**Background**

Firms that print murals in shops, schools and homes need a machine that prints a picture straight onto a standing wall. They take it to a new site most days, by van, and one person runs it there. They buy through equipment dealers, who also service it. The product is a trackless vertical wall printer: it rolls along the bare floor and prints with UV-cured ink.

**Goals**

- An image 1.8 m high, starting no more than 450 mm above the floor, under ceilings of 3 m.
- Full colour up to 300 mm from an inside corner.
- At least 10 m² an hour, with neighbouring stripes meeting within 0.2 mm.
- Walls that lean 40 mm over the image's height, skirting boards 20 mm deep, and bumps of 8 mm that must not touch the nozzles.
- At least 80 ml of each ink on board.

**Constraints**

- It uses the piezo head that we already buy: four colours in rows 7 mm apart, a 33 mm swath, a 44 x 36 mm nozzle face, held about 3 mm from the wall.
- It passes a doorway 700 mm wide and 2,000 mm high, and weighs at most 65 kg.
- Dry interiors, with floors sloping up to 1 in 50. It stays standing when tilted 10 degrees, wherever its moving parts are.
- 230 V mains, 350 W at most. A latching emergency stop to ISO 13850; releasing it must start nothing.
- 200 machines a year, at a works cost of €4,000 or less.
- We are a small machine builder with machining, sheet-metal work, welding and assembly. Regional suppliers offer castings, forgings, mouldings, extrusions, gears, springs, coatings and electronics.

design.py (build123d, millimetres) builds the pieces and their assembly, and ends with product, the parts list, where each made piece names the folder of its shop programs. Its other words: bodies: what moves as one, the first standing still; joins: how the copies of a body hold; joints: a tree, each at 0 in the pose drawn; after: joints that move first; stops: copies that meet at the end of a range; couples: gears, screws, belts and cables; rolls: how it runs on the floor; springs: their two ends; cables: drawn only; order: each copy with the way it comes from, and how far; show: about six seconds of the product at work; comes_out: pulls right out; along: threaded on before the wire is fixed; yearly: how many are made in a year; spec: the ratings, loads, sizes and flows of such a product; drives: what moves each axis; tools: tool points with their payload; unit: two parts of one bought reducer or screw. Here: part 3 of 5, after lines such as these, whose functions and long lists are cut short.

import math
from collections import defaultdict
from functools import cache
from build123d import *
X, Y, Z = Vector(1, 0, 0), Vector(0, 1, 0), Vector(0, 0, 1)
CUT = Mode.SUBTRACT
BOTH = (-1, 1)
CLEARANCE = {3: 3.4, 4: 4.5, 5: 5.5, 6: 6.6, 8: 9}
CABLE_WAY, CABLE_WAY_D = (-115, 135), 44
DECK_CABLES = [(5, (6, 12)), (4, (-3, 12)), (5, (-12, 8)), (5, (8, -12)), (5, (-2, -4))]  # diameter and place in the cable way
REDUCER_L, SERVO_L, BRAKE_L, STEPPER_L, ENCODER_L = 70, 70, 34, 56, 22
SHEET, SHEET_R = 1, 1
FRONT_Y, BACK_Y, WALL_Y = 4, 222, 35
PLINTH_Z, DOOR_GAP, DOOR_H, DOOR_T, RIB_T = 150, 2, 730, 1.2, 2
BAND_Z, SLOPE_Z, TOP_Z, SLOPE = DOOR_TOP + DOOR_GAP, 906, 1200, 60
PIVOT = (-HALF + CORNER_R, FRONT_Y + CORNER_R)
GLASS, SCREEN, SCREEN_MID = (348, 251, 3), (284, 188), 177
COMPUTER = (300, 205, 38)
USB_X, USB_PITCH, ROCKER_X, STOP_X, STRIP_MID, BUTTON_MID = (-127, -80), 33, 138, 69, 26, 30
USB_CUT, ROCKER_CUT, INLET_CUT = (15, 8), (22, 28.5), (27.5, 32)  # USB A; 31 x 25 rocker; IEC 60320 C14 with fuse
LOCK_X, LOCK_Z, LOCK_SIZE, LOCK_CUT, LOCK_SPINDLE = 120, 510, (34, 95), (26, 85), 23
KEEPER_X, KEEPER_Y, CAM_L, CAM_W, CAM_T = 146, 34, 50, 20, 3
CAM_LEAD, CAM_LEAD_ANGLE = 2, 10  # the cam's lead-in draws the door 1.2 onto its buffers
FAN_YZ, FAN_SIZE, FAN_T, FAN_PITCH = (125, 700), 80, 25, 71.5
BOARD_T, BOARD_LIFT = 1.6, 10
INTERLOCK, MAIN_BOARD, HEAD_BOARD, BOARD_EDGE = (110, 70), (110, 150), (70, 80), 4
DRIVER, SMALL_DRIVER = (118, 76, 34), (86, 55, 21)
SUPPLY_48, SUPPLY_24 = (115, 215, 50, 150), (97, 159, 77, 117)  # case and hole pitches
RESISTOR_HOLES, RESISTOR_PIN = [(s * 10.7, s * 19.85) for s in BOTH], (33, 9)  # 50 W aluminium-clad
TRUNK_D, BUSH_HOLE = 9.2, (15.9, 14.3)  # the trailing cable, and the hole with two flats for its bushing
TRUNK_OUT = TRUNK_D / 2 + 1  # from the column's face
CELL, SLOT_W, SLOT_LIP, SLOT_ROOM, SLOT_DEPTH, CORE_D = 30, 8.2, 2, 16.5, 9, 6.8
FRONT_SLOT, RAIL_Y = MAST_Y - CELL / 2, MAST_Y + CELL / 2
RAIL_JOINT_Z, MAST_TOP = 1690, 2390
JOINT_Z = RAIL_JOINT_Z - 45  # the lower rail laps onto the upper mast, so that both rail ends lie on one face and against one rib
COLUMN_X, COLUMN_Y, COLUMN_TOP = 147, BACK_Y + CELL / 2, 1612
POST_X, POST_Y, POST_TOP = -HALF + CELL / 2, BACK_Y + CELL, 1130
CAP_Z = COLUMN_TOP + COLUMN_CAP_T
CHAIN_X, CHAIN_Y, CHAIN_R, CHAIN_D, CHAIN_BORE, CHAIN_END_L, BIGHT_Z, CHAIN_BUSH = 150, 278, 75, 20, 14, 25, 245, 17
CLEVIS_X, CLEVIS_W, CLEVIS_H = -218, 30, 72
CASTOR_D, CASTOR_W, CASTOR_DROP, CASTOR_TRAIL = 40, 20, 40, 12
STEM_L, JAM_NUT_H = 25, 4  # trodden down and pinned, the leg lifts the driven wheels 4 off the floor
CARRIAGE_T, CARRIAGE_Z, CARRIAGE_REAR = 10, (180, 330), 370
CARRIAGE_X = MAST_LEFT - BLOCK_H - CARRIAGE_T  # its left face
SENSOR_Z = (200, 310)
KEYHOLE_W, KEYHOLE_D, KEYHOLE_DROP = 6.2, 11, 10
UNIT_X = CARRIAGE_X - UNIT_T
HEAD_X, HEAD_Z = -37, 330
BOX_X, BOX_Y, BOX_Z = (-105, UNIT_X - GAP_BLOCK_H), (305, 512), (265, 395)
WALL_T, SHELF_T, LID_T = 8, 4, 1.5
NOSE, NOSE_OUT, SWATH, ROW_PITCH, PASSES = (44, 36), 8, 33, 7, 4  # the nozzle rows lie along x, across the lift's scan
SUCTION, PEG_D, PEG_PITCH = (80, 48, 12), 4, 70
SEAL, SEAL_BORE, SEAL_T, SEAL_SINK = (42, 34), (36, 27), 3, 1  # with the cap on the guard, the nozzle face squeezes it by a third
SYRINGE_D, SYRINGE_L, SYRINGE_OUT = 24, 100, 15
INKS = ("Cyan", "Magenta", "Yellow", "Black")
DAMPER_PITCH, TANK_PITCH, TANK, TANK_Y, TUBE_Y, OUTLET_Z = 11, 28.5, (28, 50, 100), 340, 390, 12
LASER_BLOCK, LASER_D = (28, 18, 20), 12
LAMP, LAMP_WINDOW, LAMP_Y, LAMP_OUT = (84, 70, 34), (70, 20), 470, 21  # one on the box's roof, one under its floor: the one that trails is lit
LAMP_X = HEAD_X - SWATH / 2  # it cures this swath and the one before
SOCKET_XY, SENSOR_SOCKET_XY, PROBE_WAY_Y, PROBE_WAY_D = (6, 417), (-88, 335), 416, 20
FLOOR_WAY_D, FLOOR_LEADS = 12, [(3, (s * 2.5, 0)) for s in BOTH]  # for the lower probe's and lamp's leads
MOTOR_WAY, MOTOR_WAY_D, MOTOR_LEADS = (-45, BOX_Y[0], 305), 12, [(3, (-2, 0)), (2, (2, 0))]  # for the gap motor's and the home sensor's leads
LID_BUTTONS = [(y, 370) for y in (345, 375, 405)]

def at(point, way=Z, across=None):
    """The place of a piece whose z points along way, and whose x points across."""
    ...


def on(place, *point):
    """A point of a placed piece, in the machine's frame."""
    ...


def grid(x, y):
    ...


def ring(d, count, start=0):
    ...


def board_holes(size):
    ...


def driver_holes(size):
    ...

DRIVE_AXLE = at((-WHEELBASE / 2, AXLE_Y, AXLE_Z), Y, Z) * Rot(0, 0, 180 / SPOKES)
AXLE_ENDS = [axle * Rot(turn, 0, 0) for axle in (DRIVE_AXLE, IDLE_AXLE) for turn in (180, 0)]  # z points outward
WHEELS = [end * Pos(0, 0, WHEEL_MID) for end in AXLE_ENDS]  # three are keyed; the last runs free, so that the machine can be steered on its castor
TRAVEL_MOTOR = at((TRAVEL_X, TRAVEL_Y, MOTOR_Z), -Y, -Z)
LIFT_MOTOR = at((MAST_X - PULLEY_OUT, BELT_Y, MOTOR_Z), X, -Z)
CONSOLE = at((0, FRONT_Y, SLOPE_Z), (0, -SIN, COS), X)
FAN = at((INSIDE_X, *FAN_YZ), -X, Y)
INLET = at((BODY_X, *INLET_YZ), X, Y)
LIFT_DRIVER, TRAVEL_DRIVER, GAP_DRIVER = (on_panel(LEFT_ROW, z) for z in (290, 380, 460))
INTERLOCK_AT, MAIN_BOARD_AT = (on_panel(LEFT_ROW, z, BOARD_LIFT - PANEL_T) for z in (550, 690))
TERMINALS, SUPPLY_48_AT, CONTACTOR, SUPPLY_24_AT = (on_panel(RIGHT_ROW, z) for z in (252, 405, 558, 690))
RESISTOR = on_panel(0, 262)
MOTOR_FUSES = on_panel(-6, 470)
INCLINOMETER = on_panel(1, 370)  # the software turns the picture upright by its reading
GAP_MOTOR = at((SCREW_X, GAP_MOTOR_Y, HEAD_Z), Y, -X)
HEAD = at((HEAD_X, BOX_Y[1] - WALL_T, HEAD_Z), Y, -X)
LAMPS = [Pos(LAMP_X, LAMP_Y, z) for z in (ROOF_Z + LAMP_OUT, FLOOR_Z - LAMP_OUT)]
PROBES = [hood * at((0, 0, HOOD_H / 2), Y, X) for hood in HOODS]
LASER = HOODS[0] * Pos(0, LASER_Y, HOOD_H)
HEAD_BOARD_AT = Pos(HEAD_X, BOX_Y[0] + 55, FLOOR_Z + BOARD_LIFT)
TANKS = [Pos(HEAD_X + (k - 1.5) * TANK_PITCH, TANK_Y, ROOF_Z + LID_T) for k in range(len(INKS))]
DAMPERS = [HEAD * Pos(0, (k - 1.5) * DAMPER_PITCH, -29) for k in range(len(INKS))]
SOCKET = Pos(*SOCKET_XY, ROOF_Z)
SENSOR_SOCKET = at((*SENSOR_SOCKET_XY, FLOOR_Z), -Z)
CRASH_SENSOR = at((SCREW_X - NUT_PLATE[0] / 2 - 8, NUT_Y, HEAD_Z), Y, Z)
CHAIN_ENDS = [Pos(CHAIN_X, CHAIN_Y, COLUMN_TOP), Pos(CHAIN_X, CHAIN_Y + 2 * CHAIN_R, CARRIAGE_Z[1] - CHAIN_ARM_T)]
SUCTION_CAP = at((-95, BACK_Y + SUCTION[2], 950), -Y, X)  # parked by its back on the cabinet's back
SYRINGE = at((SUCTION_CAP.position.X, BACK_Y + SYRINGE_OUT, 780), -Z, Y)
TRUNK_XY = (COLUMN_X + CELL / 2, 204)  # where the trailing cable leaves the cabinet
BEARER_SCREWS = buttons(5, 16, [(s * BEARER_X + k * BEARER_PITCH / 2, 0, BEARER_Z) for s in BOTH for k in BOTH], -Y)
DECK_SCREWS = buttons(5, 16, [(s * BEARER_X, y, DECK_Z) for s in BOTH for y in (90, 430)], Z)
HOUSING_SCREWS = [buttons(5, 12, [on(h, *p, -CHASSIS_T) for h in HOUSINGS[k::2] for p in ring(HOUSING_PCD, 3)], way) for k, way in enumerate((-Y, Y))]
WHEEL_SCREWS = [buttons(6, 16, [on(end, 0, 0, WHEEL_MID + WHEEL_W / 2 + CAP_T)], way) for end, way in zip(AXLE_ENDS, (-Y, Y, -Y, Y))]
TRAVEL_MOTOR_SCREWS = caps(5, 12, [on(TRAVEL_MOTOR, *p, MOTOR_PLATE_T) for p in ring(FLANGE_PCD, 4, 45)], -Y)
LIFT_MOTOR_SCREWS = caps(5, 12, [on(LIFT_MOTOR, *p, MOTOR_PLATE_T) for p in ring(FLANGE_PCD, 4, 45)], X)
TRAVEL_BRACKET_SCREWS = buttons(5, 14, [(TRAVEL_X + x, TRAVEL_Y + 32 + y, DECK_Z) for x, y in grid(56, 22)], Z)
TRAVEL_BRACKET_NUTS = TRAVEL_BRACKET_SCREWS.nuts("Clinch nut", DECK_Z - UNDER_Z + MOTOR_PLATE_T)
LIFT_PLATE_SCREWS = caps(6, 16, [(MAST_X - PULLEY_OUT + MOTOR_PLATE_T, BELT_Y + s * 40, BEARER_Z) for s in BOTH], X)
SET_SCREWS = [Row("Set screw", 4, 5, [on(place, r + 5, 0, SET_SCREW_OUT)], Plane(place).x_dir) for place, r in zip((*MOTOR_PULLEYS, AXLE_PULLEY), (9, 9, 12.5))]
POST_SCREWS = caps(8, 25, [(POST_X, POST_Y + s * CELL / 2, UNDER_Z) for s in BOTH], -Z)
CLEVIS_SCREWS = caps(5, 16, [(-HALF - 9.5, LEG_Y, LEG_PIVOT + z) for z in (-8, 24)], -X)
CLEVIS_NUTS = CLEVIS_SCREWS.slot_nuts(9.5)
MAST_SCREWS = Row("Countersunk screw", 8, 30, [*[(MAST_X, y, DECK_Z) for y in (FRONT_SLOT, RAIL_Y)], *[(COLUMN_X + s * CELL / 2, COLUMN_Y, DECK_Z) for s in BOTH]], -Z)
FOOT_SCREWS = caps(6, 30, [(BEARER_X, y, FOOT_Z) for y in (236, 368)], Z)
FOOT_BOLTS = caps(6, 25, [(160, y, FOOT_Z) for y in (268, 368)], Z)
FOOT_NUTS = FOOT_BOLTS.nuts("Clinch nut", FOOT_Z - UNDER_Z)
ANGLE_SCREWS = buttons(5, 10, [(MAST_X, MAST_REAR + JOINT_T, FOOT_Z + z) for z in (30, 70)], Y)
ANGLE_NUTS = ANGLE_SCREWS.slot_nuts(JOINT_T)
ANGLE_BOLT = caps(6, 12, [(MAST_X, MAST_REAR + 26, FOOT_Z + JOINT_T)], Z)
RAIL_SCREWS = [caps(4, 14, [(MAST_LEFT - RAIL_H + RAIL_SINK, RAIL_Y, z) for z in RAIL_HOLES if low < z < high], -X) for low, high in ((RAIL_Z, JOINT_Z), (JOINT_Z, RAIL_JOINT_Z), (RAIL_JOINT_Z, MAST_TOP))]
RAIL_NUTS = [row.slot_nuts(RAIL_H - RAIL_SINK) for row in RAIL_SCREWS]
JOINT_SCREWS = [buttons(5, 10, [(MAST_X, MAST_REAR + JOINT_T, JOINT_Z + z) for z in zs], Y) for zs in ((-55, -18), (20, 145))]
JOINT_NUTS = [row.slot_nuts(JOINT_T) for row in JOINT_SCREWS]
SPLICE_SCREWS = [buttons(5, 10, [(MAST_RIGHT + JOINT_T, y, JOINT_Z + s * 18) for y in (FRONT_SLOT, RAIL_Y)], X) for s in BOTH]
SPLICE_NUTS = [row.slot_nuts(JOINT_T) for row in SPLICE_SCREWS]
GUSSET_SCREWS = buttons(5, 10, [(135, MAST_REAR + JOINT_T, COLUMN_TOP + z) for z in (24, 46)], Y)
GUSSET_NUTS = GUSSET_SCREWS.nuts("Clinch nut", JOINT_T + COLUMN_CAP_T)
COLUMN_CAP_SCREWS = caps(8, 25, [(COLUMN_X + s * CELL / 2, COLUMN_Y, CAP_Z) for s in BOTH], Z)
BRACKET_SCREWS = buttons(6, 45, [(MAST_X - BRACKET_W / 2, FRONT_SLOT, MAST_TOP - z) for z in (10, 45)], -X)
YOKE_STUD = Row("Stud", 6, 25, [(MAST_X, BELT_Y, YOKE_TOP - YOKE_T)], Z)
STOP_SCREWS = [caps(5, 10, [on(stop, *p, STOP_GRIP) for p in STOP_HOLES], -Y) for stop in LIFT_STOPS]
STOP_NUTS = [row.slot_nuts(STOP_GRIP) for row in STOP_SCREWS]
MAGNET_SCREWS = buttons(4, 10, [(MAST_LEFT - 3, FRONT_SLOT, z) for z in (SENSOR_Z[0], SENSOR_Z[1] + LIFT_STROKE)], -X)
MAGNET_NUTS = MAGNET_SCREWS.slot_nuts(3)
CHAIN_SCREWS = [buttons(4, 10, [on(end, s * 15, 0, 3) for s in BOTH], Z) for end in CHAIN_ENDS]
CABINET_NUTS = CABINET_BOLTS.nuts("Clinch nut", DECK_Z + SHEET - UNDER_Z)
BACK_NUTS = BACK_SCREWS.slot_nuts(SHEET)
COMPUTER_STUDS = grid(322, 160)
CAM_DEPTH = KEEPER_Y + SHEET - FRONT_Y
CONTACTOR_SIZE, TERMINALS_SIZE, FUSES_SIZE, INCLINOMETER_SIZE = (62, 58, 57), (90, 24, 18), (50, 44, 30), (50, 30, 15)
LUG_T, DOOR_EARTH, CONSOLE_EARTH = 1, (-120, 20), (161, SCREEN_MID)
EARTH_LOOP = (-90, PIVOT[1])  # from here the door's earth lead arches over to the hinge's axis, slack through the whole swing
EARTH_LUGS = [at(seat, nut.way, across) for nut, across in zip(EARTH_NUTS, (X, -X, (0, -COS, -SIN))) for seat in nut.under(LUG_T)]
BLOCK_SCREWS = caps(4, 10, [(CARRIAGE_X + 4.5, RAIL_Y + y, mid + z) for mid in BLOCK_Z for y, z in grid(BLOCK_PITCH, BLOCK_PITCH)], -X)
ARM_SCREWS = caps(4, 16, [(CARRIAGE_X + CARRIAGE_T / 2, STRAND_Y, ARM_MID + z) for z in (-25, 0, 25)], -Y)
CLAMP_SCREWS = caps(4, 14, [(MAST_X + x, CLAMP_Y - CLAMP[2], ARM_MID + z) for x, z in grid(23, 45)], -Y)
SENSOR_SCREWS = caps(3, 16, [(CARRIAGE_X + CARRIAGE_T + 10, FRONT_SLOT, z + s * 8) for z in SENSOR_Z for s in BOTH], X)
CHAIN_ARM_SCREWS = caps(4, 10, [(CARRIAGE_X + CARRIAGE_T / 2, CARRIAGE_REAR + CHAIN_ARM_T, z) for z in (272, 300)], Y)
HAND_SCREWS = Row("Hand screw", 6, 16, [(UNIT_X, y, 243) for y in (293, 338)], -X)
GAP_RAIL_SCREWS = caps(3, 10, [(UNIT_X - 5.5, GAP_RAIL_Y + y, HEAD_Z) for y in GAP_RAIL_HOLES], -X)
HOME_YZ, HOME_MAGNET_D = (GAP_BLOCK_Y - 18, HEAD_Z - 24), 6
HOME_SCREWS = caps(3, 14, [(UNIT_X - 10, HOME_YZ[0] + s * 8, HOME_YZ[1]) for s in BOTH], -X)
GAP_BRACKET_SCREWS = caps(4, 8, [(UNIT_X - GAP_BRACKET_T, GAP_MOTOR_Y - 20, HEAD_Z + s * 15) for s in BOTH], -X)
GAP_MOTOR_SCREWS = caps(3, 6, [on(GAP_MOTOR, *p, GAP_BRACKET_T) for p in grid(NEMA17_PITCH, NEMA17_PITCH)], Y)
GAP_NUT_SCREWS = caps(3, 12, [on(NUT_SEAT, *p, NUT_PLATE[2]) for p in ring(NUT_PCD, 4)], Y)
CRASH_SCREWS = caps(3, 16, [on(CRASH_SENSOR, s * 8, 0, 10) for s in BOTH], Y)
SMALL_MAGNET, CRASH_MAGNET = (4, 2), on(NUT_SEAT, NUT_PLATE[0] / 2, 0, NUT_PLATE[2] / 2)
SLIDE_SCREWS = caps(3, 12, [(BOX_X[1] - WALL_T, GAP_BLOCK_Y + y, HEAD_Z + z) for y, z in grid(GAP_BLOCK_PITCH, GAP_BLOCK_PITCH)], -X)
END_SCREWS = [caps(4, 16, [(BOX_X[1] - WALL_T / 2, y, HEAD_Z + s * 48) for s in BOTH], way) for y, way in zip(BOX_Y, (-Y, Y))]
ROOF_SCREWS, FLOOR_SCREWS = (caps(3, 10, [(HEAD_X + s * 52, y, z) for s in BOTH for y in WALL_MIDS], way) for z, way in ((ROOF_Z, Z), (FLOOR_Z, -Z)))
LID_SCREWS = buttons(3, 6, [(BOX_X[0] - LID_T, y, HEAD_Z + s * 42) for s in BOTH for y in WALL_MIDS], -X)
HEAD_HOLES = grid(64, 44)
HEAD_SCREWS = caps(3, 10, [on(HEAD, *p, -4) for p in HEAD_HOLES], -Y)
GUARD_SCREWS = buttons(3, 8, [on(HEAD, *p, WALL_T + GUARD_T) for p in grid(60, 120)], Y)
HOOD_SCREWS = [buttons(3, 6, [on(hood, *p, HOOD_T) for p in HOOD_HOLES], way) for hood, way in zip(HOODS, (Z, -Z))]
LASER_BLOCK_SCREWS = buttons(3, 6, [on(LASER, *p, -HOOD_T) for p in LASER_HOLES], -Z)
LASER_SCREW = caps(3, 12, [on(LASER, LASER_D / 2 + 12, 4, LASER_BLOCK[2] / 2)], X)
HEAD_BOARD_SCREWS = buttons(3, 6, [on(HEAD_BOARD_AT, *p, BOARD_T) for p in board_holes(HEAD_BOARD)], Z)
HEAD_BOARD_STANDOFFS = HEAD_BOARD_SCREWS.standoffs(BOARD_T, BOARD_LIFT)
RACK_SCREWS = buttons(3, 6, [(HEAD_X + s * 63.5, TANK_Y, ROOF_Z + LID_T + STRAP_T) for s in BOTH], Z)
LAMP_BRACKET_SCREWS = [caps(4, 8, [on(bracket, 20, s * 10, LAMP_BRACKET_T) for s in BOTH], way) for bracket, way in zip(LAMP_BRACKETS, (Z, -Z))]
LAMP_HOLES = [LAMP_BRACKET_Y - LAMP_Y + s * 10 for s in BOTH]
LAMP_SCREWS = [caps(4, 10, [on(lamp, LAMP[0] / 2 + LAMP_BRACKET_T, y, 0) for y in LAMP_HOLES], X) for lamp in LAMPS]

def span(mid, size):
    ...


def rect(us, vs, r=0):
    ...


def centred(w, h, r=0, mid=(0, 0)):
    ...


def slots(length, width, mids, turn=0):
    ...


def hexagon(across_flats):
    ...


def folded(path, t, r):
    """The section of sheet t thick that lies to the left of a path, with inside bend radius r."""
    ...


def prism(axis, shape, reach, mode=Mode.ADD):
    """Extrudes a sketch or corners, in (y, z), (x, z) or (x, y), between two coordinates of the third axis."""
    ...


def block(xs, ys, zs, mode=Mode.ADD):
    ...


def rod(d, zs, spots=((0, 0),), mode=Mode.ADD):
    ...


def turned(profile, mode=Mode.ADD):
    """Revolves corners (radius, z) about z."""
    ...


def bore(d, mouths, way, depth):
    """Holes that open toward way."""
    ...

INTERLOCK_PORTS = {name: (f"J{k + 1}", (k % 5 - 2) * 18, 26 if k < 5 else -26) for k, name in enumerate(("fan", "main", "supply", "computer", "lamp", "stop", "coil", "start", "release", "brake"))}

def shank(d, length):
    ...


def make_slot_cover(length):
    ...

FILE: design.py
def make_cable_clip(length):
    with BuildPart() as p:
        add(make_slot_cover(length))
        rod(TRUNK_D + 2.4, (0, length), [(0, -TRUNK_OUT)])
        rod(TRUNK_D, (0, length), [(0, -TRUNK_OUT)], CUT)
        block((0, TRUNK_D), span(-TRUNK_OUT, 0.75 * TRUNK_D), (0, length), CUT)
    return p.part


def make_post_cap():
    with BuildPart() as p:
        prism("z", centred(CELL, 2 * CELL, 2), (0, 3))
        rod(CORE_D - 0.4, (-8, 0), ring(CELL, 2, 90))
    return p.part


def make_pad(w, h, t):
    with BuildPart() as p:
        prism("z", centred(w, h, 1), (0, t))
    return p.part


def make_level():
    with BuildPart() as p:
        turned([(0, 0), (16, 0), (16, 3), (13, 3), (13, 10, 2), (0, 10)])
    return p.part


def make_castor_stem():
    with BuildPart() as p:
        turned([(0, 17), (6, 17), (6, 15.05), (4, 15.05), (4, 11.95), (15, 11.95), (15, 4, 3), (4, 4), (4, -STEM_L), (0, -STEM_L)])
        prism("z", hexagon(13), (0, 4))
    return p.part


def make_castor_fork():
    with BuildPart() as p:
        rod(32, (12, 15))
        for s in BOTH:
            prism("x", [(9, 15), (-2, CASTOR_DROP + 6, 5), (-20, CASTOR_DROP + 6, 6), (-20, 30), (-9, 15)], (s * (CASTOR_W / 2 + 0.3), s * (CASTOR_W / 2 + 2.3)))
        with Locations((0, -CASTOR_TRAIL, CASTOR_DROP)):
            Cylinder(3, CASTOR_W + 7, rotation=(0, 90, 0))
        rod(8.1, (12, 15), mode=CUT)
    return p.part


def make_castor_wheel():
    w = CASTOR_W / 2
    with BuildPart() as p:
        turned([(3.05, -w), (CASTOR_D / 2, -w, 5), (CASTOR_D / 2, w, 5), (3.05, w)])
        turned(centred(1, 1, mid=(CASTOR_D / 2, 0)), CUT)  # seam
    return p.part


def make_lock_pin():
    with BuildPart() as p:
        turned([(0, 9), (5.5, 9, 1), (5.5, 6), (3.5, 4), (5, 2), (5, 0), *shank(5.95, CLEVIS_W + 6)])
    return p.part


# ---------------------------------------------------------------- bought parts of the cabinet

def make_computer():
    with BuildPart() as p:
        prism("z", centred(*GLASS[:2], 3), (0, GLASS[2]))
        prism("z", centred(SCREEN[0] + 2.4, SCREEN[1] + 2.4), (1, GLASS[2]), CUT)
        rod(4, (GLASS[2] - 1, GLASS[2]), [(0, -(GLASS[1] + SCREEN[1]) / 4)], CUT)  # window of the power lamp
        prism("z", centred(*COMPUTER[:2], 3), (-COMPUTER[2], 0))
        prism("z", slots(110, 5, [(x, 35) for x in range(-120, 121, 15)], 90), (-COMPUTER[2], 5 - COMPUTER[2]), CUT)
        rod(4, (-8, 0), COMPUTER_STUDS)
    return p.part


def make_screen():
    with BuildPart() as p:
        prism("z", centred(*SCREEN), (1, GLASS[2]))
    return p.part


def make_usb_socket():
    with BuildPart() as p:
        prism("z", slots(USB_PITCH + 9, 11, [(0, 0)]), (-7, 0))
        prism("z", centred(19, 11, 2), (-24, 0))
        prism("z", centred(USB_CUT[0] - 0.6, USB_CUT[1] - 0.8), (0, SHEET))
        prism("z", centred(12.5, 5.1), (-8, SHEET), CUT)
        block((-5.5, 5.5), (0.3, 2.1), (-8, 0.5))
        rod(3, (-7, 0), ring(USB_PITCH, 2), CUT)
    return p.part


def make_push_button(d):
    r = d / 2
    with BuildPart() as p:
        turned([(0, 2.5), (r - 2.5, 2.5), (r - 2.5, 1), (r - 2, 1), (r - 2, 2), (r, 2), (r + 1.5, 0.6), (r + 1.5, 0), (r, 0), (r, -14), (r - 1.5, -14), (r - 1.5, -24), (0, -24)])
    return p.part


def snap_case(rim, cut, depth):
    """A case that snaps into a cut-out of the sheet by two wedges."""
    end = cut[1] / 2
    prism("z", centred(*rim, 1.5), (0, 2.2))
    prism("z", centred(cut[0] - 0.3, cut[1] - 0.3), (-depth, 0))
    for s in BOTH:
        prism("x", [(s * (end - 0.2), -SHEET), (s * (end + 0.5), -SHEET - 0.2), (s * (end - 0.2), -11)], span(0, 10))
        block(span(0, 12), (s * (end - 1), s * (end - 2)), (-11, -0.5), CUT)
    for x, y in grid(11, 12):
        block(span(x, 6.3), span(y, 0.8), (-depth - 9, -depth))


def make_mains_switch():
    with BuildPart() as p:
        snap_case((28, 32), ROCKER_CUT, 17)
        prism("z", centred(19, 22), (-3, 3), CUT)
    return p.part


def make_rocker():
    with BuildPart() as p:
        prism("x", [(-11, -3), (11, -3), (11, 2.5), (0, 3), (-11, 6)], span(0, 19))
    return p.part


def make_inlet():
    with BuildPart() as p:
        snap_case((31, 36), INLET_CUT, 22)
        prism("z", [(-12.2, -3.5), (12.2, -3.5), (12.2, 8), (7.5, 13), (-7.5, 13), (-12.2, 8)], (-15, 3), CUT)
        for x, y in ((-7, 2.5), (7, 2.5), (0, 6.5)):
            block(span(x, 2), span(y, 4), (-15, -2))
        prism("z", centred(22, 7, mid=(0, -10)), (1.5, 3), CUT)  # fuse drawer
    return p.part


def make_stop_body():
    with BuildPart() as p:
        turned([(0, 11), (14.75, 11, 1.2), (14.75, 0), (11, 0), (11, -13), (0, -13)])
    return p.part


def make_stop_contacts():
    with BuildPart() as p:
        prism("z", centred(29.5, 29.5, 2), (-19, -13))
        prism("z", centred(19.7, 38), (-47, -19))
        rod(6.5, (-47, -44), grid(10, 28), CUT)
    return p.part


def make_door_buffer():
    tip = KEEPER_Y - FRONT_Y - DOOR_T + 0.3
    with BuildPart() as p:
        turned([(0, tip), (4, tip, 1), (7.5, 0), *shank(4, 10)])
    return p.part


def make_resistor():
    with BuildPart() as p:
        prism("z", centred(29, 50, 2), (0, 3))
        prism("y", rect((-7.5, 7.5), (0, 16), 2), span(0, 50))
        block(span(0, 3), span(0, 2 * RESISTOR_PIN[0] + 5), (RESISTOR_PIN[1] - 2, RESISTOR_PIN[1]))
        rod(3.2, (0, 3), RESISTOR_HOLES, CUT)
    return p.part


def make_stop_head():
    with BuildPart() as p:
        turned([(0, 11), (9, 11), (9, 20), (15, 20, 1.5), (15, 39, 9.5), (0, 39)])
    return p.part


def make_fan():
    with BuildPart() as p:
        prism("z", centred(FAN_SIZE, FAN_SIZE, 4), (0, FAN_T))
        rod(FAN_SIZE - 4, (0, FAN_T), mode=CUT)
        rod(35, (0, FAN_T - 2))
        with PolarLocations(28, 4, 45):
            Box(24, 4, 3, align=(Align.CENTER, Align.CENTER, Align.MIN))
        with Locations((0, 0, 14)):
            with PolarLocations(26, 7):
                Box(21, 15, 1, rotation=(50, 0, 0))
        rod(4.3, (0, FAN_T), grid(FAN_PITCH, FAN_PITCH), CUT)
    return p.part


def make_lock_case():
    with BuildPart() as p:
        prism("z", slots(*LOCK_SIZE[::-1], [(0, 0)], 90), (0, 4))
        chamfer(p.edges().group_by(Axis.Z)[-1], 2.5)
        prism("z", slots(LOCK_CUT[1] - 0.4, LOCK_CUT[0] - 0.4, [(0, 0)], 90), (-19.5, 0))
        rod(10.1, (-20, 4), [(0, LOCK_SPINDLE)], CUT)
        rod(4, (-20, -9), [(0, -15)], CUT)
    return p.part


def make_lock_handle():
    with BuildPart() as p:
        prism("z", slots(66, 21, [(0, 0)], 90), (4.05, 8))
        chamfer(p.edges().group_by(Axis.Z)[-1], 1)
        rod(10, (-CAM_DEPTH, 5), [(0, LOCK_SPINDLE)])
        prism("z", centred(7, 7, mid=(0, LOCK_SPINDLE)), (-CAM_DEPTH - 2.8, -CAM_DEPTH))
        rod(4, (-CAM_DEPTH - 3, 9 - CAM_DEPTH), [(0, LOCK_SPINDLE)], CUT)
        rod(15, (5, 8), [(0, -20)], CUT)
    return p.part


def make_lock_barrel():
    with BuildPart() as p:
        rod(15, (5, 8.5), [(0, -20)])
        block((-0.7, 0.7), (-24, -16), (6, 9), CUT)
    return p.part


def make_lock_cam():
    edge, face = LOCK_SPINDLE + CAM_W / 2, -CAM_DEPTH
    with BuildPart() as p:
        prism("z", rect((-9, CAM_L), span(LOCK_SPINDLE, CAM_W), 3), (face - CAM_T, face))
        prism("x", [(edge, face), (edge - CAM_LEAD / math.tan(math.radians(CAM_LEAD_ANGLE)), face), (edge, face - CAM_LEAD)], (12, CAM_L), CUT)
        prism("z", centred(7.05, 7.05, mid=(0, LOCK_SPINDLE)), (face - CAM_T, 0), CUT)
    return p.part


def make_lock_clamp():
    with BuildPart() as p:
        prism("y", folded([(-17, -DOOR_T), (-17, -22), (17, -22), (17, -DOOR_T)], 2, 1), span(-15, 30))
        rod(CLEARANCE[4], (-22, -19), [(0, -15)], CUT)
    return p.part


def make_supply(size, screw):
    w, length = size[:2]
    with BuildPart() as p:
        block(span(0, w), span(0, length), (0, 30))
        block(span(0, w - 3), (-length / 2, 17 - length / 2), (16, 30), CUT)
        rod(6, (16, 18), [(9.5 * k, 8 - length / 2) for k in range(-3, 4)])  # terminals
        prism("z", slots(w - 24, 3, [(0, y) for y in range(-40, 65, 8)]), (28, 30), CUT)
        rod(screw, (0, 5), grid(*size[2:]), CUT)
    return p.part


def make_apparatus(size, poles):
    """A driver, contactor or terminal strip: a case on a flanged base, with terminals along both edges."""
    w, h, depth = size
    with BuildPart() as p:
        prism("z", centred(w, h, 2), (0, 3))
        prism("z", centred(w - 17, h), (0, depth - 4))
        prism("z", centred(w - 17, h - 20), (0, depth))
        rod(3.5, (depth - 6, depth), [((k - (poles - 1) / 2) * (w - 20) / poles, s * (h / 2 - 5)) for k in range(poles) for s in BOTH], CUT)
        rod(CLEARANCE[3], (0, 3), driver_holes(size), CUT)
    return p.part


def make_bought_board(size):
    w, h = size
    with BuildPart() as p:
        prism("z", centred(w, h, 2), (0, BOARD_T))
        rod(3.2, (0, BOARD_T), board_holes(size), CUT)
        for s in BOTH:  # rows of keyed plugs
            block(span(0, w - 20), span(s * (h / 2 - 6), 8), (BOARD_T, 11))
            block(span(s * w / 3.5, 10), span(0, 16), (BOARD_T, 3.5))
        block(span(0, 20), span(0, 20), (BOARD_T, 4))
    return p.part


def make_earth_lug():
    with BuildPart() as p:
        rod(8, (0, LUG_T))
        block((0, 16), (-2, 2), (0, LUG_T))
        block((8, 16), (-2, 2), (0, 4))
        rod(4.3, (0, LUG_T), mode=CUT)
    return p.part


# ---------------------------------------------------------------- bought parts of the print unit

def make_print_head():
    with BuildPart() as p:
        prism("z", centred(76, 56, 3), (-4, 0))
        prism("z", centred(*NOSE, 4), (0, WALL_T + NOSE_OUT))
        prism("z", centred(54, 46, 2), (-29, 0))
        for k in range(len(INKS)):  # a nozzle row and a spike for each ink, one above the other
            block(span(0, SWATH), span((k - 1.5) * ROW_PITCH, 1.5), span(WALL_T + NOSE_OUT, 0.6), CUT)
            rod(3, (-37, -29), [(0, (k - 1.5) * DAMPER_PITCH)])
        rod(CLEARANCE[3], (-4, 0), HEAD_HOLES, CUT)
    return p.part


def make_damper():
    with BuildPart() as p:
        prism("y", rect((-16, 16), (-40, 0), 5), span(0, DAMPER_PITCH - 1.5))
        prism("z", hexagon(7), (-48, -40))
        rod(3, (-9, 0), mode=CUT)
    return p.part


def make_tank():
    with BuildPart() as p:
        block(span(0, TANK[0]), span(0, TANK[1]), (0, TANK[2]))
        fillet(p.edges(), 3)
        rod(20, (TANK[2] - 1, TANK[2] + 10))
        with Locations((0, TANK[1] / 2 + 4, OUTLET_Z)):
            Cylinder(4, 12, rotation=(90, 0, 0))
        prism("z", centred(TANK[0] - 2, TANK[1] - 2, 2), (2, TANK[2] - 2), CUT)
        rod(17, (TANK[2] - 3, TANK[2] + 10), mode=CUT)
        bore(2.5, [(0, TANK[1] / 2 + 10, OUTLET_Z)], Y, 14)
    return p.part


def make_tank_cap():
    with BuildPart() as p:
        turned([(0.5, 12), (12.5, 12, 1), (12.5, 2), (10, 2), (10, 10), (0.5, 10)])
    return p.part


def make_probe():
    with BuildPart() as p:
        turned([(0, 22), (6, 22), (6, 23), (9, 23), (9, -24), (6, -24), (6, -32), (0, -32)])
    return p.part


def make_laser():
    with BuildPart() as p:
        turned([(0, 7), (3, 7), (3, 9), (LASER_D / 2, 9), (LASER_D / 2, -26), (0, -26)])
    return p.part


def make_lamp():
    w, length, h = LAMP
    with BuildPart() as p:
        prism("y", centred(w, h, 2), span(0, length))
        prism("y", centred(*LAMP_WINDOW, 2), span(length / 2, 3), CUT)
        prism("x", slots(24, 3, [(y, 0) for y in range(-24, 25, 6)], 90), (-w / 2, 8 - w / 2), CUT)  # cooling air: in at the back, out at the side
        prism("y", slots(24, 3, [(x, 0) for x in range(-28, 3, 6)], 90), (-length / 2, 8 - length / 2), CUT)
        bore(4, [(w / 2, y, 0) for y in LAMP_HOLES], X, 8)
    return p.part


def make_socket():
    with BuildPart() as p:
        turned([(0, 2), (8, 2), (8, 9), (10, 9), (10, 2), (11.5, 2), (11.5, 0), (10, 0), (10, -10), (7, -10), (7, -14), (0, -14)])
    return p.part


def make_plug():
    with BuildPart() as p:
        turned([(0, 2), (7.9, 2), (7.9, 9), (10, 9), (10, 3), (11.5, 3), (11.5, 14), (9, 14), (9, 30), (7, 34), (7, 42), (0, 42)])
    return p.part


def make_sensor_socket():
    with BuildPart() as p:
        turned([(0, 2), (4.8, 2), (4.8, 8), (6, 8), (6, 2), (7.5, 2), (7.5, 0), (6, 0), (6, -8), (4, -8), (4, -11), (0, -11)])
    return p.part


def make_sensor_plug():
    with BuildPart() as p:
        turned([(0, 2), (4.7, 2), (4.7, 8), (6, 8), (6, 3), (7.5, 3), (7.5, 12), (6.5, 12), (6.5, 26), (4.5, 29), (4.5, 36), (0, 36)])
    return p.part


FACE_MAGNETS, BACK_MAGNETS = [(s * 28, 8 * k) for s in BOTH for k in range(-2, 3)], grid(56, 32)
CAP_MAGNETS = [*[(*spot, 0) for spot in FACE_MAGNETS], *[(*spot, SUCTION[2] - SMALL_MAGNET[1]) for spot in BACK_MAGNETS]]
CAP_PORT = (0, -SUCTION[1] / 2 - 10, SUCTION[2] / 2)


def make_suction_cap():
    w, h, t = SUCTION
    with BuildPart() as p:  # z = 0 lies on the nozzle guard
        prism("z", centred(w, h, 6), (0, t))
        rod(PEG_D, (-4, 0), ring(PEG_PITCH, 2))
        chamfer(p.edges().group_by(Axis.Z)[0], 1)
        prism("z", centred(*SEAL, 3), (0, SEAL_SINK), CUT)
        prism("z", centred(*SEAL_BORE, 1), (0, t - 4), CUT)
        with Locations(at(CAP_PORT, Y)):
            Cone(1.75, 2.25, 10, align=(Align.CENTER, Align.CENTER, Align.MIN))  # hose nipple
        bore(2, [CAP_PORT], -Y, h / 2)
        rod(SMALL_MAGNET[0] + 0.1, (0, SMALL_MAGNET[1]), FACE_MAGNETS, CUT)
        rod(SMALL_MAGNET[0] + 0.1, (t - SMALL_MAGNET[1], t), BACK_MAGNETS, CUT)
    return p.part


def make_cap_seal():
    with BuildPart() as p:
        prism("z", centred(*SEAL, 3), (-SEAL_T, 0))
        prism("z", centred(*SEAL_BORE, 1), (-SEAL_T, 0), CUT)
    return p.part


def make_syringe():
    r = SYRINGE_D / 2
    with BuildPart() as p:  # draws ink through the cap: to fill the head, and to clear it
        turned([(1, -12), (1.9, -12), (2.2, -3), (r, 0), (r, SYRINGE_L), (r - 1, SYRINGE_L), (r - 1, 1), (1, -2)])
        prism("z", slots(42, SYRINGE_D + 2, [(0, 0)], 90), (SYRINGE_L - 2, SYRINGE_L))
        rod(SYRINGE_D - 2, (1, SYRINGE_L), mode=CUT)
    return p.part


def make_plunger():
    end = SYRINGE_L + 15
    with BuildPart() as p:
        rod(SYRINGE_D - 2, (1, 9))
        for w, h in ((SYRINGE_D - 4, 1.2), (1.2, SYRINGE_D - 4)):
            block(span(0, w), span(0, h), (9, end))
        rod(SYRINGE_D, (end - 2, end))
    return p.part


def make_syringe_clip():
    with BuildPart() as p:
        rod(SYRINGE_D + 3, span(0, 14))
        block((-SYRINGE_OUT, 2 - SYRINGE_OUT), span(0, 24), span(0, 14))
        rod(SYRINGE_D, span(0, 14), mode=CUT)
        block((0, SYRINGE_D), span(0, SYRINGE_D - 3), span(0, 14), CUT)
    return p.part


def make_magnet(d, h):
    with BuildPart() as p:
        rod(d, (0, h))
    return p.part

# ---------------------------------------------------------------- cables

def route(body, d, *corners):
    """Points and directions along straight runs, joined by bends of over three diameters' radius."""
    points = [Vector(c) for c in corners]
    ways = [(b - a).normalized() for a, b in zip(points, points[1:])]
    marks = [(points[0], ways[0])]
    for point, before, after in zip(points[1:], ways, ways[1:]):
        back = 3.3 * d * math.tan(math.radians(before.get_angle(after)) / 2)
        marks += [(point - before * back, before), (point + after * back, after)]
    marks.append((points[-1], ways[-1]))
    kept = [mark for mark, last in zip(marks, [None] + marks) if not last or (mark[0] - last[0]).dot(mark[1]) > 0.5]
    return [[body, [round(v, 2) for v in point], [round(v, 4) for v in way]] for point, way in kept]


def cable(d, colour, *corners, body="frame"):
    return {"d": d, "finish": f"{colour} plastic", "through": route(body, d, *corners)}


def pole(place, size, x, edge=1):
    return on(place, x, edge * (size[1] / 2 - 5), size[2] - 4)


def supply_pole(place, size, k):
    return on(place, 9.5 * k, 8 - size[1] / 2, 18)


def port(name):
    return on(INTERLOCK_AT, *INTERLOCK_PORTS[name][1:], BOARD_T)


def plug(place, size, x, edge=1):
    return on(place, x, edge * (size[1] / 2 - 6), 11)


def out(point, y):
    return point.X, y, point.Z


def loom(d, colour, a, b, lane, y):
    """From one terminal of the electrical plate to another, by a lane of the loom in front of it."""
    return cable(d, colour, a, out(a, y), (lane, y, a.Z), (lane, y, b.Z), out(b, y), b)


def jumper(d, colour, a, b, y):
    return cable(d, colour, a, out(a, y), out(b, y), b)


def behind_console(x, s, depth, further):
    return on(CONSOLE, x, s, -depth), on(CONSOLE, x, s, -depth - further)


def to_console(d, colour, a, x, s, depth, further):
    end, turn = behind_console(x, s, depth, further)
    return cable(d, colour, a, out(a, turn.Y), (a.X, turn.Y, a.Z + 50), (x, turn.Y, turn.Z - 60), turn, end)


def to_motor(k, colour, a, *corners):
    """Down through one of the holes of the deck's grommet."""
    d, spot = DECK_CABLES[k]
    x, y = CABLE_WAY[0] + spot[0], CABLE_WAY[1] + spot[1]
    return cable(d, colour, a, out(a, y), (a.X, y, 222), (x, y, 160), (x, y, Vector(corners[0]).Z), *corners)


def motor_plug(place, behind, reach):
    return on(place, 0, -reach, -REDUCER_L - behind)


def cabinet_cables():
    main = lambda x, edge=1: plug(MAIN_BOARD_AT, MAIN_BOARD, x, edge)
    mains = lambda x, edge=1: pole(TERMINALS, TERMINALS_SIZE, x, edge)
    contact = lambda x, edge=1: pole(CONTACTOR, CONTACTOR_SIZE, x, edge)
    fuse = lambda x, edge=1: pole(MOTOR_FUSES, FUSES_SIZE, x, edge)
    for_console, for_inlet, for_door, for_supplies, door_earth, console_earth = (on(lug, 16, 0, 2) for lug in EARTH_LUGS)
    feed, switched = (behind_console(ROCKER_X + x, STRIP_MID + 6, 26, 60) for x in (5.5, -5.5))
    live, ground = on(INLET, -5.5, 6, -31), on(INLET, 5.5, -6, -31)
    lift = [motor_plug(LIFT_MOTOR, *p) for p in ((SERVO_L - 13, 42), (SERVO_L + BRAKE_L / 2, 38), (SERVO_L + BRAKE_L + ENCODER_L / 2, 38))]
    travel = [motor_plug(TRAVEL_MOTOR, *p) for p in ((STEPPER_L - 13, 40.5), (STEPPER_L + ENCODER_L / 2, 38))]
    fan = on(FAN, 0, FAN_SIZE / 2, 18)
    cables = [
        cable(6, "black", live, (110, live.Y, live.Z), (110, live.Y, 260), (feed[1].X, feed[1].Y, 380), *feed[::-1]),
        cable(6, "black", *switched, (switched[1].X, switched[1].Y, 430), (mains(-29).X, switched[1].Y, 320), out(mains(-29), switched[1].Y), mains(-29)),
        jumper(5, "black", mains(-6), supply_pole(SUPPLY_48_AT, SUPPLY_48, 2), 165),
        jumper(5, "black", mains(29), supply_pole(SUPPLY_24_AT, SUPPLY_24, 3), 142),
        cable(3, "green", ground, (100, ground.Y, ground.Z), for_inlet + X * 29, for_inlet),
        cable(3, "green", for_supplies, (mains(6).X, for_supplies.Y, for_supplies.Z), (mains(6).X, 175, for_supplies.Z), out(mains(6, -1), 175), mains(6, -1)),
        cable(3, "green", console_earth, on(EARTH_LUGS[-1], 30, 0, 2), on(EARTH_LUGS[-1], 60, 0, 55), (125, 110, 880), (125, 110, for_console.Z), for_console + X * 36, for_console),
        *[jumper(2.5, "white", pole(LIFT_DRIVER, DRIVER, 37 + 6 * s, -1), on(RESISTOR, 0, s * RESISTOR_PIN[0], RESISTOR_PIN[1]), 162) for s in BOTH],
        jumper(4, "red", supply_pole(SUPPLY_48_AT, SUPPLY_48, -2), contact(16, -1), 135),
        jumper(4, "red", contact(-16, -1), fuse(0), 135),
        jumper(4, "red", fuse(10, -1), pole(LIFT_DRIVER, DRIVER, 43), 145),
        jumper(4, "red", fuse(0, -1), pole(TRAVEL_DRIVER, DRIVER, 43), 155),
        jumper(4, "red", fuse(-10, -1), pole(GAP_DRIVER, SMALL_DRIVER, 29), 165),
        loom(4, "orange", supply_pole(SUPPLY_24_AT, SUPPLY_24, -2), port("supply"), 0, 165),
        loom(4, "orange", port("coil"), contact(-16), 20, 138),
        jumper(3, "orange", port("lamp"), contact(5), 120),
        loom(3, "orange", contact(16), main(38, -1), 15, 115),
        jumper(4, "orange", port("main"), main(-17, -1), 160),
        loom(3, "grey", main(26, -1), pole(LIFT_DRIVER, DRIVER, 18), -6, 110),
        loom(3, "grey", main(14, -1), pole(TRAVEL_DRIVER, DRIVER, 18), -10, 106),
        loom(3, "grey", main(2, -1), pole(GAP_DRIVER, SMALL_DRIVER, 12), -14, 102),
        loom(2, "grey", main(-27, -1), pole(INCLINOMETER, INCLINOMETER_SIZE, 10), -18, 98.5),
        loom(4, "blue", main(-36, -1), pole(GAP_DRIVER, SMALL_DRIVER, -29), -156, 165),
        loom(3, "grey", port("release"), pole(LIFT_DRIVER, DRIVER, -43), -162, 155),
        to_console(4, "black", main(0), -60, 100, COMPUTER[2], 40),
        to_console(4, "orange", port("computer"), -30, 100, COMPUTER[2], 48),
        to_console(3, "grey", port("start"), 0, BUTTON_MID, 24, 50),
        cable(3, "black", port("fan"), out(port("fan"), 95), (port("fan").X, 95, 610), (100, 95, 610), (fan.X, fan.Y, 610), fan),
        cable(4, "yellow", port("stop"), out(port("stop"), 178), (-160, 178, port("stop").Z), (-160, 178, 850), *behind_console(STOP_X, BUTTON_MID, 47, 20)[::-1]),
        to_motor(0, "orange", pole(LIFT_DRIVER, DRIVER, 6, -1), lift[0] - Y * 25, lift[0]),
        to_motor(1, "black", port("brake"), lift[1] - Y * 25, lift[1]),
        to_motor(2, "green", pole(LIFT_DRIVER, DRIVER, -43, -1), lift[2] - Y * 25, lift[2]),
        to_motor(3, "orange", pole(TRAVEL_DRIVER, DRIVER, 31, -1), travel[0] - X * 16, travel[0]),
        to_motor(4, "green", pole(TRAVEL_DRIVER, DRIVER, -18, -1), travel[1] - X * 16, travel[1]),
        {"d": 3, "finish": "green plastic", "through": route("frame", 3, for_door, (75, for_door.Y, for_door.Z), (75, 100, for_door.Z), (EARTH_LOOP[0], 100, for_door.Z), (*EARTH_LOOP, for_door.Z), (*EARTH_LOOP, for_door.Z + 15))
         + route("door", 3, (PIVOT[0], KEEPER_Y, for_door.Z), (PIVOT[0], door_earth.Y, door_earth.Z), door_earth)},
    ]
    for x, socket_x in zip(USB_X, (-130, -95)):
        cables.append(cable(4, "black", *behind_console(x, STRIP_MID, 24 + SHEET, 32), *behind_console(socket_x, 90, COMPUTER[2], 19)[::-1]))
    hose = {"d": 5, "finish": "black rubber", "through": [["frame", on(SUCTION_CAP, *CAP_PORT), -Z], ["frame", on(SYRINGE, 0, 0, -12), -Z]]}
    return [*cables, hose]


def trailing_cables():
    """Out of the cabinet's top, up the column's face, through the energy chain and to the print unit's plug."""
    start, (x, y), slot_y = plug(MAIN_BOARD_AT, MAIN_BOARD, 30), TRUNK_XY, BACK_Y - TRUNK_OUT
    fixed, moving = (on(end, 0, 0, -CHAIN_END_L) for end in CHAIN_ENDS)
    up, down = [0, 0, 1], [0, 0, -1]
    return [
        # the arch over the column's cap has the cable's least bend, three diameters
        cable(TRUNK_D, "dark grey", start, out(start, 150), (start.X, 150, 890), (x, y, 950), (x, y, TOP_Z + 15), (x, slot_y, TOP_Z + 70), (x, slot_y, CAP_Z + 29), (CHAIN_X, CHAIN_Y, CAP_Z + 29), fixed),
        {"d": CHAIN_D, "finish": "black plastic", "through": [["frame", fixed, down], ["bight", [CHAIN_X, CHAIN_Y, BIGHT_Z], down]]},
        {"d": CHAIN_D, "finish": "black plastic", "through": [["bight", [CHAIN_X, moving.Y, BIGHT_Z], up], ["carriage", moving, up]]},
        {"d": TRUNK_D, "finish": "dark grey plastic", "through": [["bight", [CHAIN_X, CHAIN_Y, BIGHT_Z], down], ["bight", [CHAIN_X, CHAIN_Y + CHAIN_R, BIGHT_Z - CHAIN_R], Y], ["bight", [CHAIN_X, moving.Y, BIGHT_Z], up]]},
        {"d": TRUNK_D, "finish": "dark grey plastic", "through": [["carriage", moving, up], ["carriage", moving + Z * 150, up], ["head", on(SOCKET, 60, -15, 150), [-0.97, 0.24, 0]], ["head", on(SOCKET, 0, 0, 42), down]]},
    ]


def unit_cables():
    board = lambda x, edge=1: plug(HEAD_BOARD_AT, HEAD_BOARD, x, edge)
    above = lambda point, z: (point.X, point.Y, z)
    wire = lambda d, colour, *corners: cable(d, colour, *corners, body="head")
    from_roof = lambda a, y, lane, b: (a, (a.X, y, a.Z), (a.X, y, 372), (lane, y, 372), (lane, y, 298), above(b, 298), b)
    from_floor = lambda a, b: (a, (a.X, PROBE_WAY_Y, a.Z), (a.X, PROBE_WAY_Y, 294), above(b, 294), b)
    probe_lead = lambda k, x: on(PROBES[k], 0, 0, -32) + X * x
    lamp_lead = lambda k, x: on(LAMPS[k], HEAD_X - LAMP_X + x, -LAMP[1] / 2, 0)
    socket, crash = on(SOCKET, 0, 0, -14), on(CRASH_SENSOR, -13, 0, 5)
    cables = [
        wire(5, "dark grey", socket, above(socket, 370), (board(22).X, socket.Y, 340), above(board(22), 300), board(22)),
        wire(3, "black", *from_roof(probe_lead(0, 0), PROBE_WAY_Y, -90, board(-14))),
        wire(3, "black", *from_roof(lamp_lead(0, 0), PROBE_WAY_Y + 4, -86, board(-10))),
        *[wire(d, "black", *from_floor(lead(1, x), board(x))) for lead, (d, (x, _)) in zip((probe_lead, lamp_lead), FLOOR_LEADS)],
        wire(2, "black", crash, above(crash, 305), above(board(18, -1), 292), board(18, -1)),
        wire(3, "black", on(SENSOR_SOCKET, 0, 0, -11), (*SENSOR_SOCKET_XY, 294), above(board(-24, -1), 294), board(-24, -1)),
    ]
    for s, colour in zip(BOTH, ("red", "black")):  # the laser's two leads and the head's two ribbons
        laser, ribbon = on(LASER, 3 * s, -26, LASER_BLOCK[2] / 2), on(HEAD, 22 + 2 * s, 8 * s, -29)
        cables.append(wire(1.5, colour, *from_roof(laser, PROBE_WAY_Y - 4 + s, -94, board(s - 17))))
        cables.append(wire(1, "white", ribbon, above(board(-22 - 2 * s), ribbon.Z), board(-22 - 2 * s)))
    for k, (y, z) in enumerate(LID_BUTTONS):
        end = board(-22 + 4 * k, -1)
        cables.append(wire(2, "grey", (BOX_X[0] - LID_T + 24, y, z), (-70, y, z), above(end, z), end))
    for tank, damper in zip(TANKS, DAMPERS):  # UV-tight ink tubes
        a, b = on(tank, 0, TANK[1] / 2 + 10, OUTLET_Z), on(damper, 0, 0, -48)
        cables.append(wire(4, "black", a, (a.X, TUBE_Y, a.Z), (a.X, TUBE_Y, b.Z), b - Y * 12, b))
    # the gap motor and the home and limit sensors stay with the carriage: their leads hang in loops
    motor, home = on(GAP_MOTOR, 0, -27, -35), Vector(UNIT_X - 5, HOME_YZ[0] - 13, HOME_YZ[1])
    starts = route("carriage", 3, motor, motor - Z * 30), route("carriage", 2, home, (home.X, 297, home.Z), (home.X, 297, 280), (20, 255, 255))
    for (d, (shift, _)), start in zip(MOTOR_LEADS, starts):
        x, z, end = MOTOR_WAY[0] + shift, MOTOR_WAY[2], board(MOTOR_WAY[0] - HEAD_X + shift, -1)
        cables.append({"d": d, "finish": "black plastic", "through": start + route("head", d, (x + 15, 277, 215), (x, 290, 215), (x, 290, z), (x, end.Y, z), end)})
    for s, z in zip(BOTH, SENSOR_Z):
        x, y, low, end = CARRIAGE_X + CARRIAGE_T + 5 + 2 * s, FRONT_SLOT - 6, CARRIAGE_Z[0] - 10 - 2 * s, on(SENSOR_SOCKET, 0, 0, 36) + X * s
        start = route("carriage", 2, (x, y, z), (x, y - 8, z), (x, y - 8, low), (UNIT_X - 10, y - 8, low))
        cables.append({"d": 2, "finish": "black plastic", "through": start + route("head", 2, (end.X, 280, low), above(end, low), end)})
    return cables


# ---------------------------------------------------------------- order of assembly

def put(way, travel, *copies):
    return {"put": list(copies), "from": [round(v, 4) for v in Vector(way)], "travel": travel}


def steer(copies, *moves):
    return {"put": list(copies), "path": [list(move) for move in moves]}


def drive_in(*rows):
    return [put(row.way, row.length + 10, *row.copies) for row in rows]


def slide_in(top, *rows):
    """Slot nuts go in from the profile's top end, and stay at their height by their sprung balls."""
    return put(Z, top + 20 - min(seat.Z for row in rows for seat in row.seats), *copies_of(*rows))


def group(name, way, travel, *steps):
    return [{"group": name, "steps": list(steps)}, put(way, travel, "@" + name)]


def first(*copies):
    return {"put": list(copies)}


def numbered(name, *numbers):
    return [f"{name}-{n}" for n in numbers]


def copies_of(*rows):
    return [copy for row in rows for copy in row.copies]


def bearing(n):
    return f"Axle bearing inner-{n}", f"Axle bearing outer-{n}"


def bearing_steps(axle):
    front, rear = 2 * axle - 1, 2 * axle
    return [put(-Y, 80, *bearing(front)), put(-Y, 80, f"Bearing housing-{front}"), put(Y, 80, *bearing(rear)), put(Y, 80, f"Wave washer-{axle}"), put(Y, 80, f"Bearing housing-{rear}")]


LIFT_UNIT = ["Lift reducer-1", "Lift output shaft-1", "Lift motor-1", "Lift rotor-1", "Lift brake-1", "Lift encoder-1"]
TRAVEL_UNIT = ["Travel reducer-1", "Travel output shaft-1", "Travel motor-1", "Travel rotor-1", "Travel encoder-1"]


def chassis_order():
    steps = [
        first("Chassis-1"), *drive_in(FOOT_NUTS, CABINET_NUTS), put(-Z, 100, "Left bearer-1"),
        *group("lift drive", -Z, 100, first("Lift motor plate-1"), put(-X, 50, *LIFT_UNIT), *drive_in(LIFT_MOTOR_SCREWS), put(X, 40, "Motor pulley-2"), *drive_in(SET_SCREWS[1]), put(Z, 30, "Right bearer-1"), *drive_in(LIFT_PLATE_SCREWS)),
        *drive_in(BEARER_SCREWS), put(Z, 30, "Deck-1"), *drive_in(DECK_SCREWS), put(Z, 30, "Post-1"), *drive_in(POST_SCREWS),
        *group("idle axle", -Z, 80, first("Axle-2"), *bearing_steps(2)),
        *group("drive axle", -Z, 80, first("Axle-1"), put(Plane(DRIVE_AXLE).x_dir, 20, "Pulley key-1"), put(-Y, 140, "Axle pulley-1"), *drive_in(SET_SCREWS[2]), {"put": ["Travel belt-1"], "in_place": "wound"}, *bearing_steps(1)),
        *drive_in(*HOUSING_SCREWS),
        *group("travel drive", -Z, 100, first("Travel bracket-1"), *drive_in(TRAVEL_BRACKET_NUTS), put(Y, 100, *TRAVEL_UNIT), *drive_in(TRAVEL_MOTOR_SCREWS), put(-Y, 40, "Motor pulley-1"), *drive_in(SET_SCREWS[0])),
        *drive_in(TRAVEL_BRACKET_SCREWS),
    ]
    for n, (end, screw) in enumerate(zip(AXLE_ENDS, WHEEL_SCREWS), 1):
        tread = {"put": [f"Tread-{n}"], "in_place": "poured"}
        if n < len(WHEELS):
            wheel = [put(Plane(end).x_dir, 20, f"Wheel key-{n}"), *group(f"wheel {n}", screw.way, 60, first(f"Wheel hub-{n}"), tread)]
        else:
            wheel = group("free wheel", Y, 60, first("Free hub-1"), tread, put(-Y, 20, *bearing(5)), put(Y, 50, "Hub sleeve-1"), put(Y, 20, *bearing(6)))
        steps += [put(screw.way, 70, f"Wheel spacer-{n}"), *wheel, put(screw.way, 20, f"Wheel cap-{n}"), *drive_in(screw)]
    return steps + [
        slide_in(POST_TOP, CLEVIS_NUTS), put(-X, 30, "Clevis-1"), *drive_in(CLEVIS_SCREWS),
        *group("leg", -X, 50, first("Transport leg-1"), put(Z, 10, "Jam nut-1"), put(Z, 30, "Castor stem-1", "Castor fork-1", "Castor wheel-1")),
        put(-Y, 50, "Leg pivot-1"), put(Y, 20, "Lock nut-1"), put(-Y, 45, "Lock pin-1"), put(Z, 20, "Spirit level-1"),
    ]


def mast_order():
    return [
        *group("mast", Z, 40, first("Mast foot-1"), put(Z, 30, *numbered("Dowel", 1, 2)), put(Z, 30, "Lower mast-1"), put(Z, 40, *numbered("Long dowel", 1, 2)), put(Z, 30, "Column-1"), *drive_in(MAST_SCREWS),
               slide_in(JOINT_Z, RAIL_NUTS[0], ANGLE_NUTS, JOINT_NUTS[0], SPLICE_NUTS[0], STOP_NUTS[0]), put(Z, JOINT_Z, MAGNET_NUTS.copies[0]), put(-X, 30, "Lower rail-1"), *drive_in(RAIL_SCREWS[0])),
        *drive_in(FOOT_SCREWS, FOOT_BOLTS), slide_in(COLUMN_TOP, BACK_NUTS), put(Z, 20, "Post cap-1"),
        put(Y, 50, "Foot bracket-1"), *drive_in(ANGLE_BOLT, ANGLE_SCREWS), put(X, 30, "Splice plate-1"), put(Y, 30, "Joint plate-1"), *drive_in(SPLICE_SCREWS[0], JOINT_SCREWS[0]),
        *group("column cap", X, 80, first("Column cap-1"), *drive_in(GUSSET_NUTS)), *drive_in(COLUMN_CAP_SCREWS, GUSSET_SCREWS),
        put(-X, 20, "Limit magnet-1"), put(-X, 20, MAGNET_SCREWS.copies[0]), put(-Y, 15, "Stop block-1", "Belt pad-1"), *drive_in(STOP_SCREWS[0]), put(Z, 15, "Buffer-1"),
        *group("carriage", Z, RAIL_JOINT_Z - CARRIAGE_Z[0] + 20, first("Carriage plate-1"), put(-X, 30, *numbered("Short shoulder screw", 1, 2)), put(X, 30, *numbered("Lift block", 1, 2)), *drive_in(BLOCK_SCREWS),
               put(X, 30, *numbered("Limit sensor", 1, 2)), *drive_in(SENSOR_SCREWS)),
        put(-X, 90, "Belt arm-1"), *drive_in(ARM_SCREWS), put(Y, 40, "Chain arm-1"), *drive_in(CHAIN_ARM_SCREWS),
        *group("upper mast", Z, 170,
               first("Upper mast-1"), slide_in(MAST_TOP, *RAIL_NUTS[1:], JOINT_NUTS[1], SPLICE_NUTS[1], STOP_NUTS[1]), put(Z, 120, MAGNET_NUTS.copies[1]), put(-X, 30, "Upper rail-1"), *drive_in(RAIL_SCREWS[2]),
               put(-X, 20, "Limit magnet-2"), put(-X, 20, MAGNET_SCREWS.copies[1]), put(-Y, 15, "Stop block-2"), *drive_in(STOP_SCREWS[1]), put(-Z, 15, "Buffer-2"), put(Z, 70, "Top bracket-1"), *drive_in(BRACKET_SCREWS)),
        *drive_in(RAIL_SCREWS[1], SPLICE_SCREWS[1], JOINT_SCREWS[1]),
        {"group": "idler", "steps": [first("Idler-1"), *[step for n, way in ((1, -X), (2, X)) for step in (put(way, 20, f"Idler bearing inner-{n}", f"Idler bearing outer-{n}"), put(way, 20, f"Idler spacer-{n}"))]]},
        *group("yoke", -Z, 70, first("Idler yoke-1"), put(-Z, 60, *YOKE_STUD.copies), put(-Z, 50, "@idler"), put(X, 60, "Idler pin-1")), put(Z, 15, "Tension knob-1"),
        {"put": ["Lift belt-1"], "in_place": "threaded"}, put(-X, 20, "Belt clamp-1"), *drive_in(CLAMP_SCREWS),
        put(-Z, 30, *numbered("Chain end", 1, 2)), *drive_in(*CHAIN_SCREWS), put(X, 40, "Chain bight-1"), put(-Y, 15, "Slot cover-1", "Cable clip-1"),
    ]


def lamp_steps(k, way, hood):
    n = k + 1
    return [
        *group(f"lamp {n}", way, 20, first(f"Lamp bracket-{n}"), put(-X, 60, f"UV lamp-{n}"), *drive_in(LAMP_SCREWS[k]), put(way, 30, hood), *drive_in(HOOD_SCREWS[k]),
               put(Y, 70, f"Probe-{n}"), put(Y, 40, f"Probe nut-{2 * n - 1}"), put(-Y, 40, f"Probe nut-{2 * n}")),
        *drive_in(LAMP_BRACKET_SCREWS[k]),
    ]


def print_unit_order():
    inks = range(1, len(INKS) + 1)
    return [
        {"group": "head", "steps": [first("Head plate-1"), put(-Y, 30, "Print head-1"), *drive_in(HEAD_SCREWS), put(-Y, 20, *numbered("Damper", *inks)), put(Y, 20, "Nozzle guard-1"), *drive_in(GUARD_SCREWS)]},
        {"group": "laser", "steps": [first("Probe hood-1"), put(Z, 20, "Laser block-1"), *drive_in(LASER_BLOCK_SCREWS), put(Y, 50, "Line laser-1"), *drive_in(LASER_SCREW)]},
        {"group": "roof", "steps": [first("Box roof-1"), put(Z, 15, "Roof grommet-1"), put(Z, 30, "Unit socket-1"), put(-Z, 20, "Socket nut-1"), *lamp_steps(0, Z, "@laser")]},
        {"group": "floor", "steps": [
            first("Box floor-1"), put(-Z, 20, *HEAD_BOARD_STANDOFFS.copies), put(-Z, 20, "Floor grommet-1", "Sensor socket-1"), put(Z, 20, "Sensor socket nut-1"),
            put(Z, 20, "Carriage board-1"), *drive_in(HEAD_BOARD_SCREWS), *lamp_steps(1, -Z, "Probe hood-2")]},
        {"group": "print unit", "steps": [
            first("Unit plate-1"), put(-X, 30, *numbered("Dowel", 3, 4)), put(-X, 30, "Gap rail-1", "Gap block-1"), put(-X, 20, *GAP_RAIL_SCREWS.copies[2:]),
            {**put(-X, 20, *GAP_RAIL_SCREWS.copies[:2]), "aside": {"Gap block-1": [0, 80, 0]}}, put(-X, 30, "Home sensor-1"), *drive_in(HOME_SCREWS),
            put(-X, 30, "Gap bracket-1"), *drive_in(GAP_BRACKET_SCREWS), put(-Y, 170, "Gap motor-1", "Gap screw-1", "Gap nut-1"), *drive_in(GAP_MOTOR_SCREWS),
            *group("back", Y, 210, first("Back plate-1"), put(-Y, 20, "Back grommet-1"), put(Y, 20, "Crash sensor-1"), *drive_in(CRASH_SCREWS)),
            *group("nut plate", Y, 140, first("Nut plate-1"), put(-X, 10, "Crash magnet-1")), *drive_in(GAP_NUT_SCREWS),
            put(Y, 30, *numbered("Yield spring", 1, 2)), put(Y, 50, *numbered("Long shoulder screw", 1, 2)),
            *group("slide", Z, 150, first("Slide plate-1"), put(X, 15, "Home magnet-1"), put(-X, 20, "Dowel-5")), *drive_in(SLIDE_SCREWS, END_SCREWS[0]),
            put(Y, 100, "@head"), *drive_in(END_SCREWS[1]), put(-Z, 40, "@floor"), *drive_in(FLOOR_SCREWS), put(Z, 40, "@roof"), *drive_in(ROOF_SCREWS),
            put(Z, 20, "Tank rack-1"), put(Z, 60, *numbered("Ink tank", *inks)), put(Z, 130, "Tank strap-1"), *drive_in(RACK_SCREWS), put(Z, 20, *[f"{ink} cap-1" for ink in INKS]),
            *group("lid", -X, 40, first("Box lid-1"), put(-X, 30, *numbered("Jog button", 1, 2, 3)), put(X, 30, *numbered("Jog button nut", 1, 2, 3))), *drive_in(LID_SCREWS)]},
        steer(["@print unit"], Z * KEYHOLE_DROP, -X * 30), *drive_in(HAND_SCREWS), put(Z, 20, "Unit plug-1"), put(-Z, 20, "Sensor plug-1"),
    ]
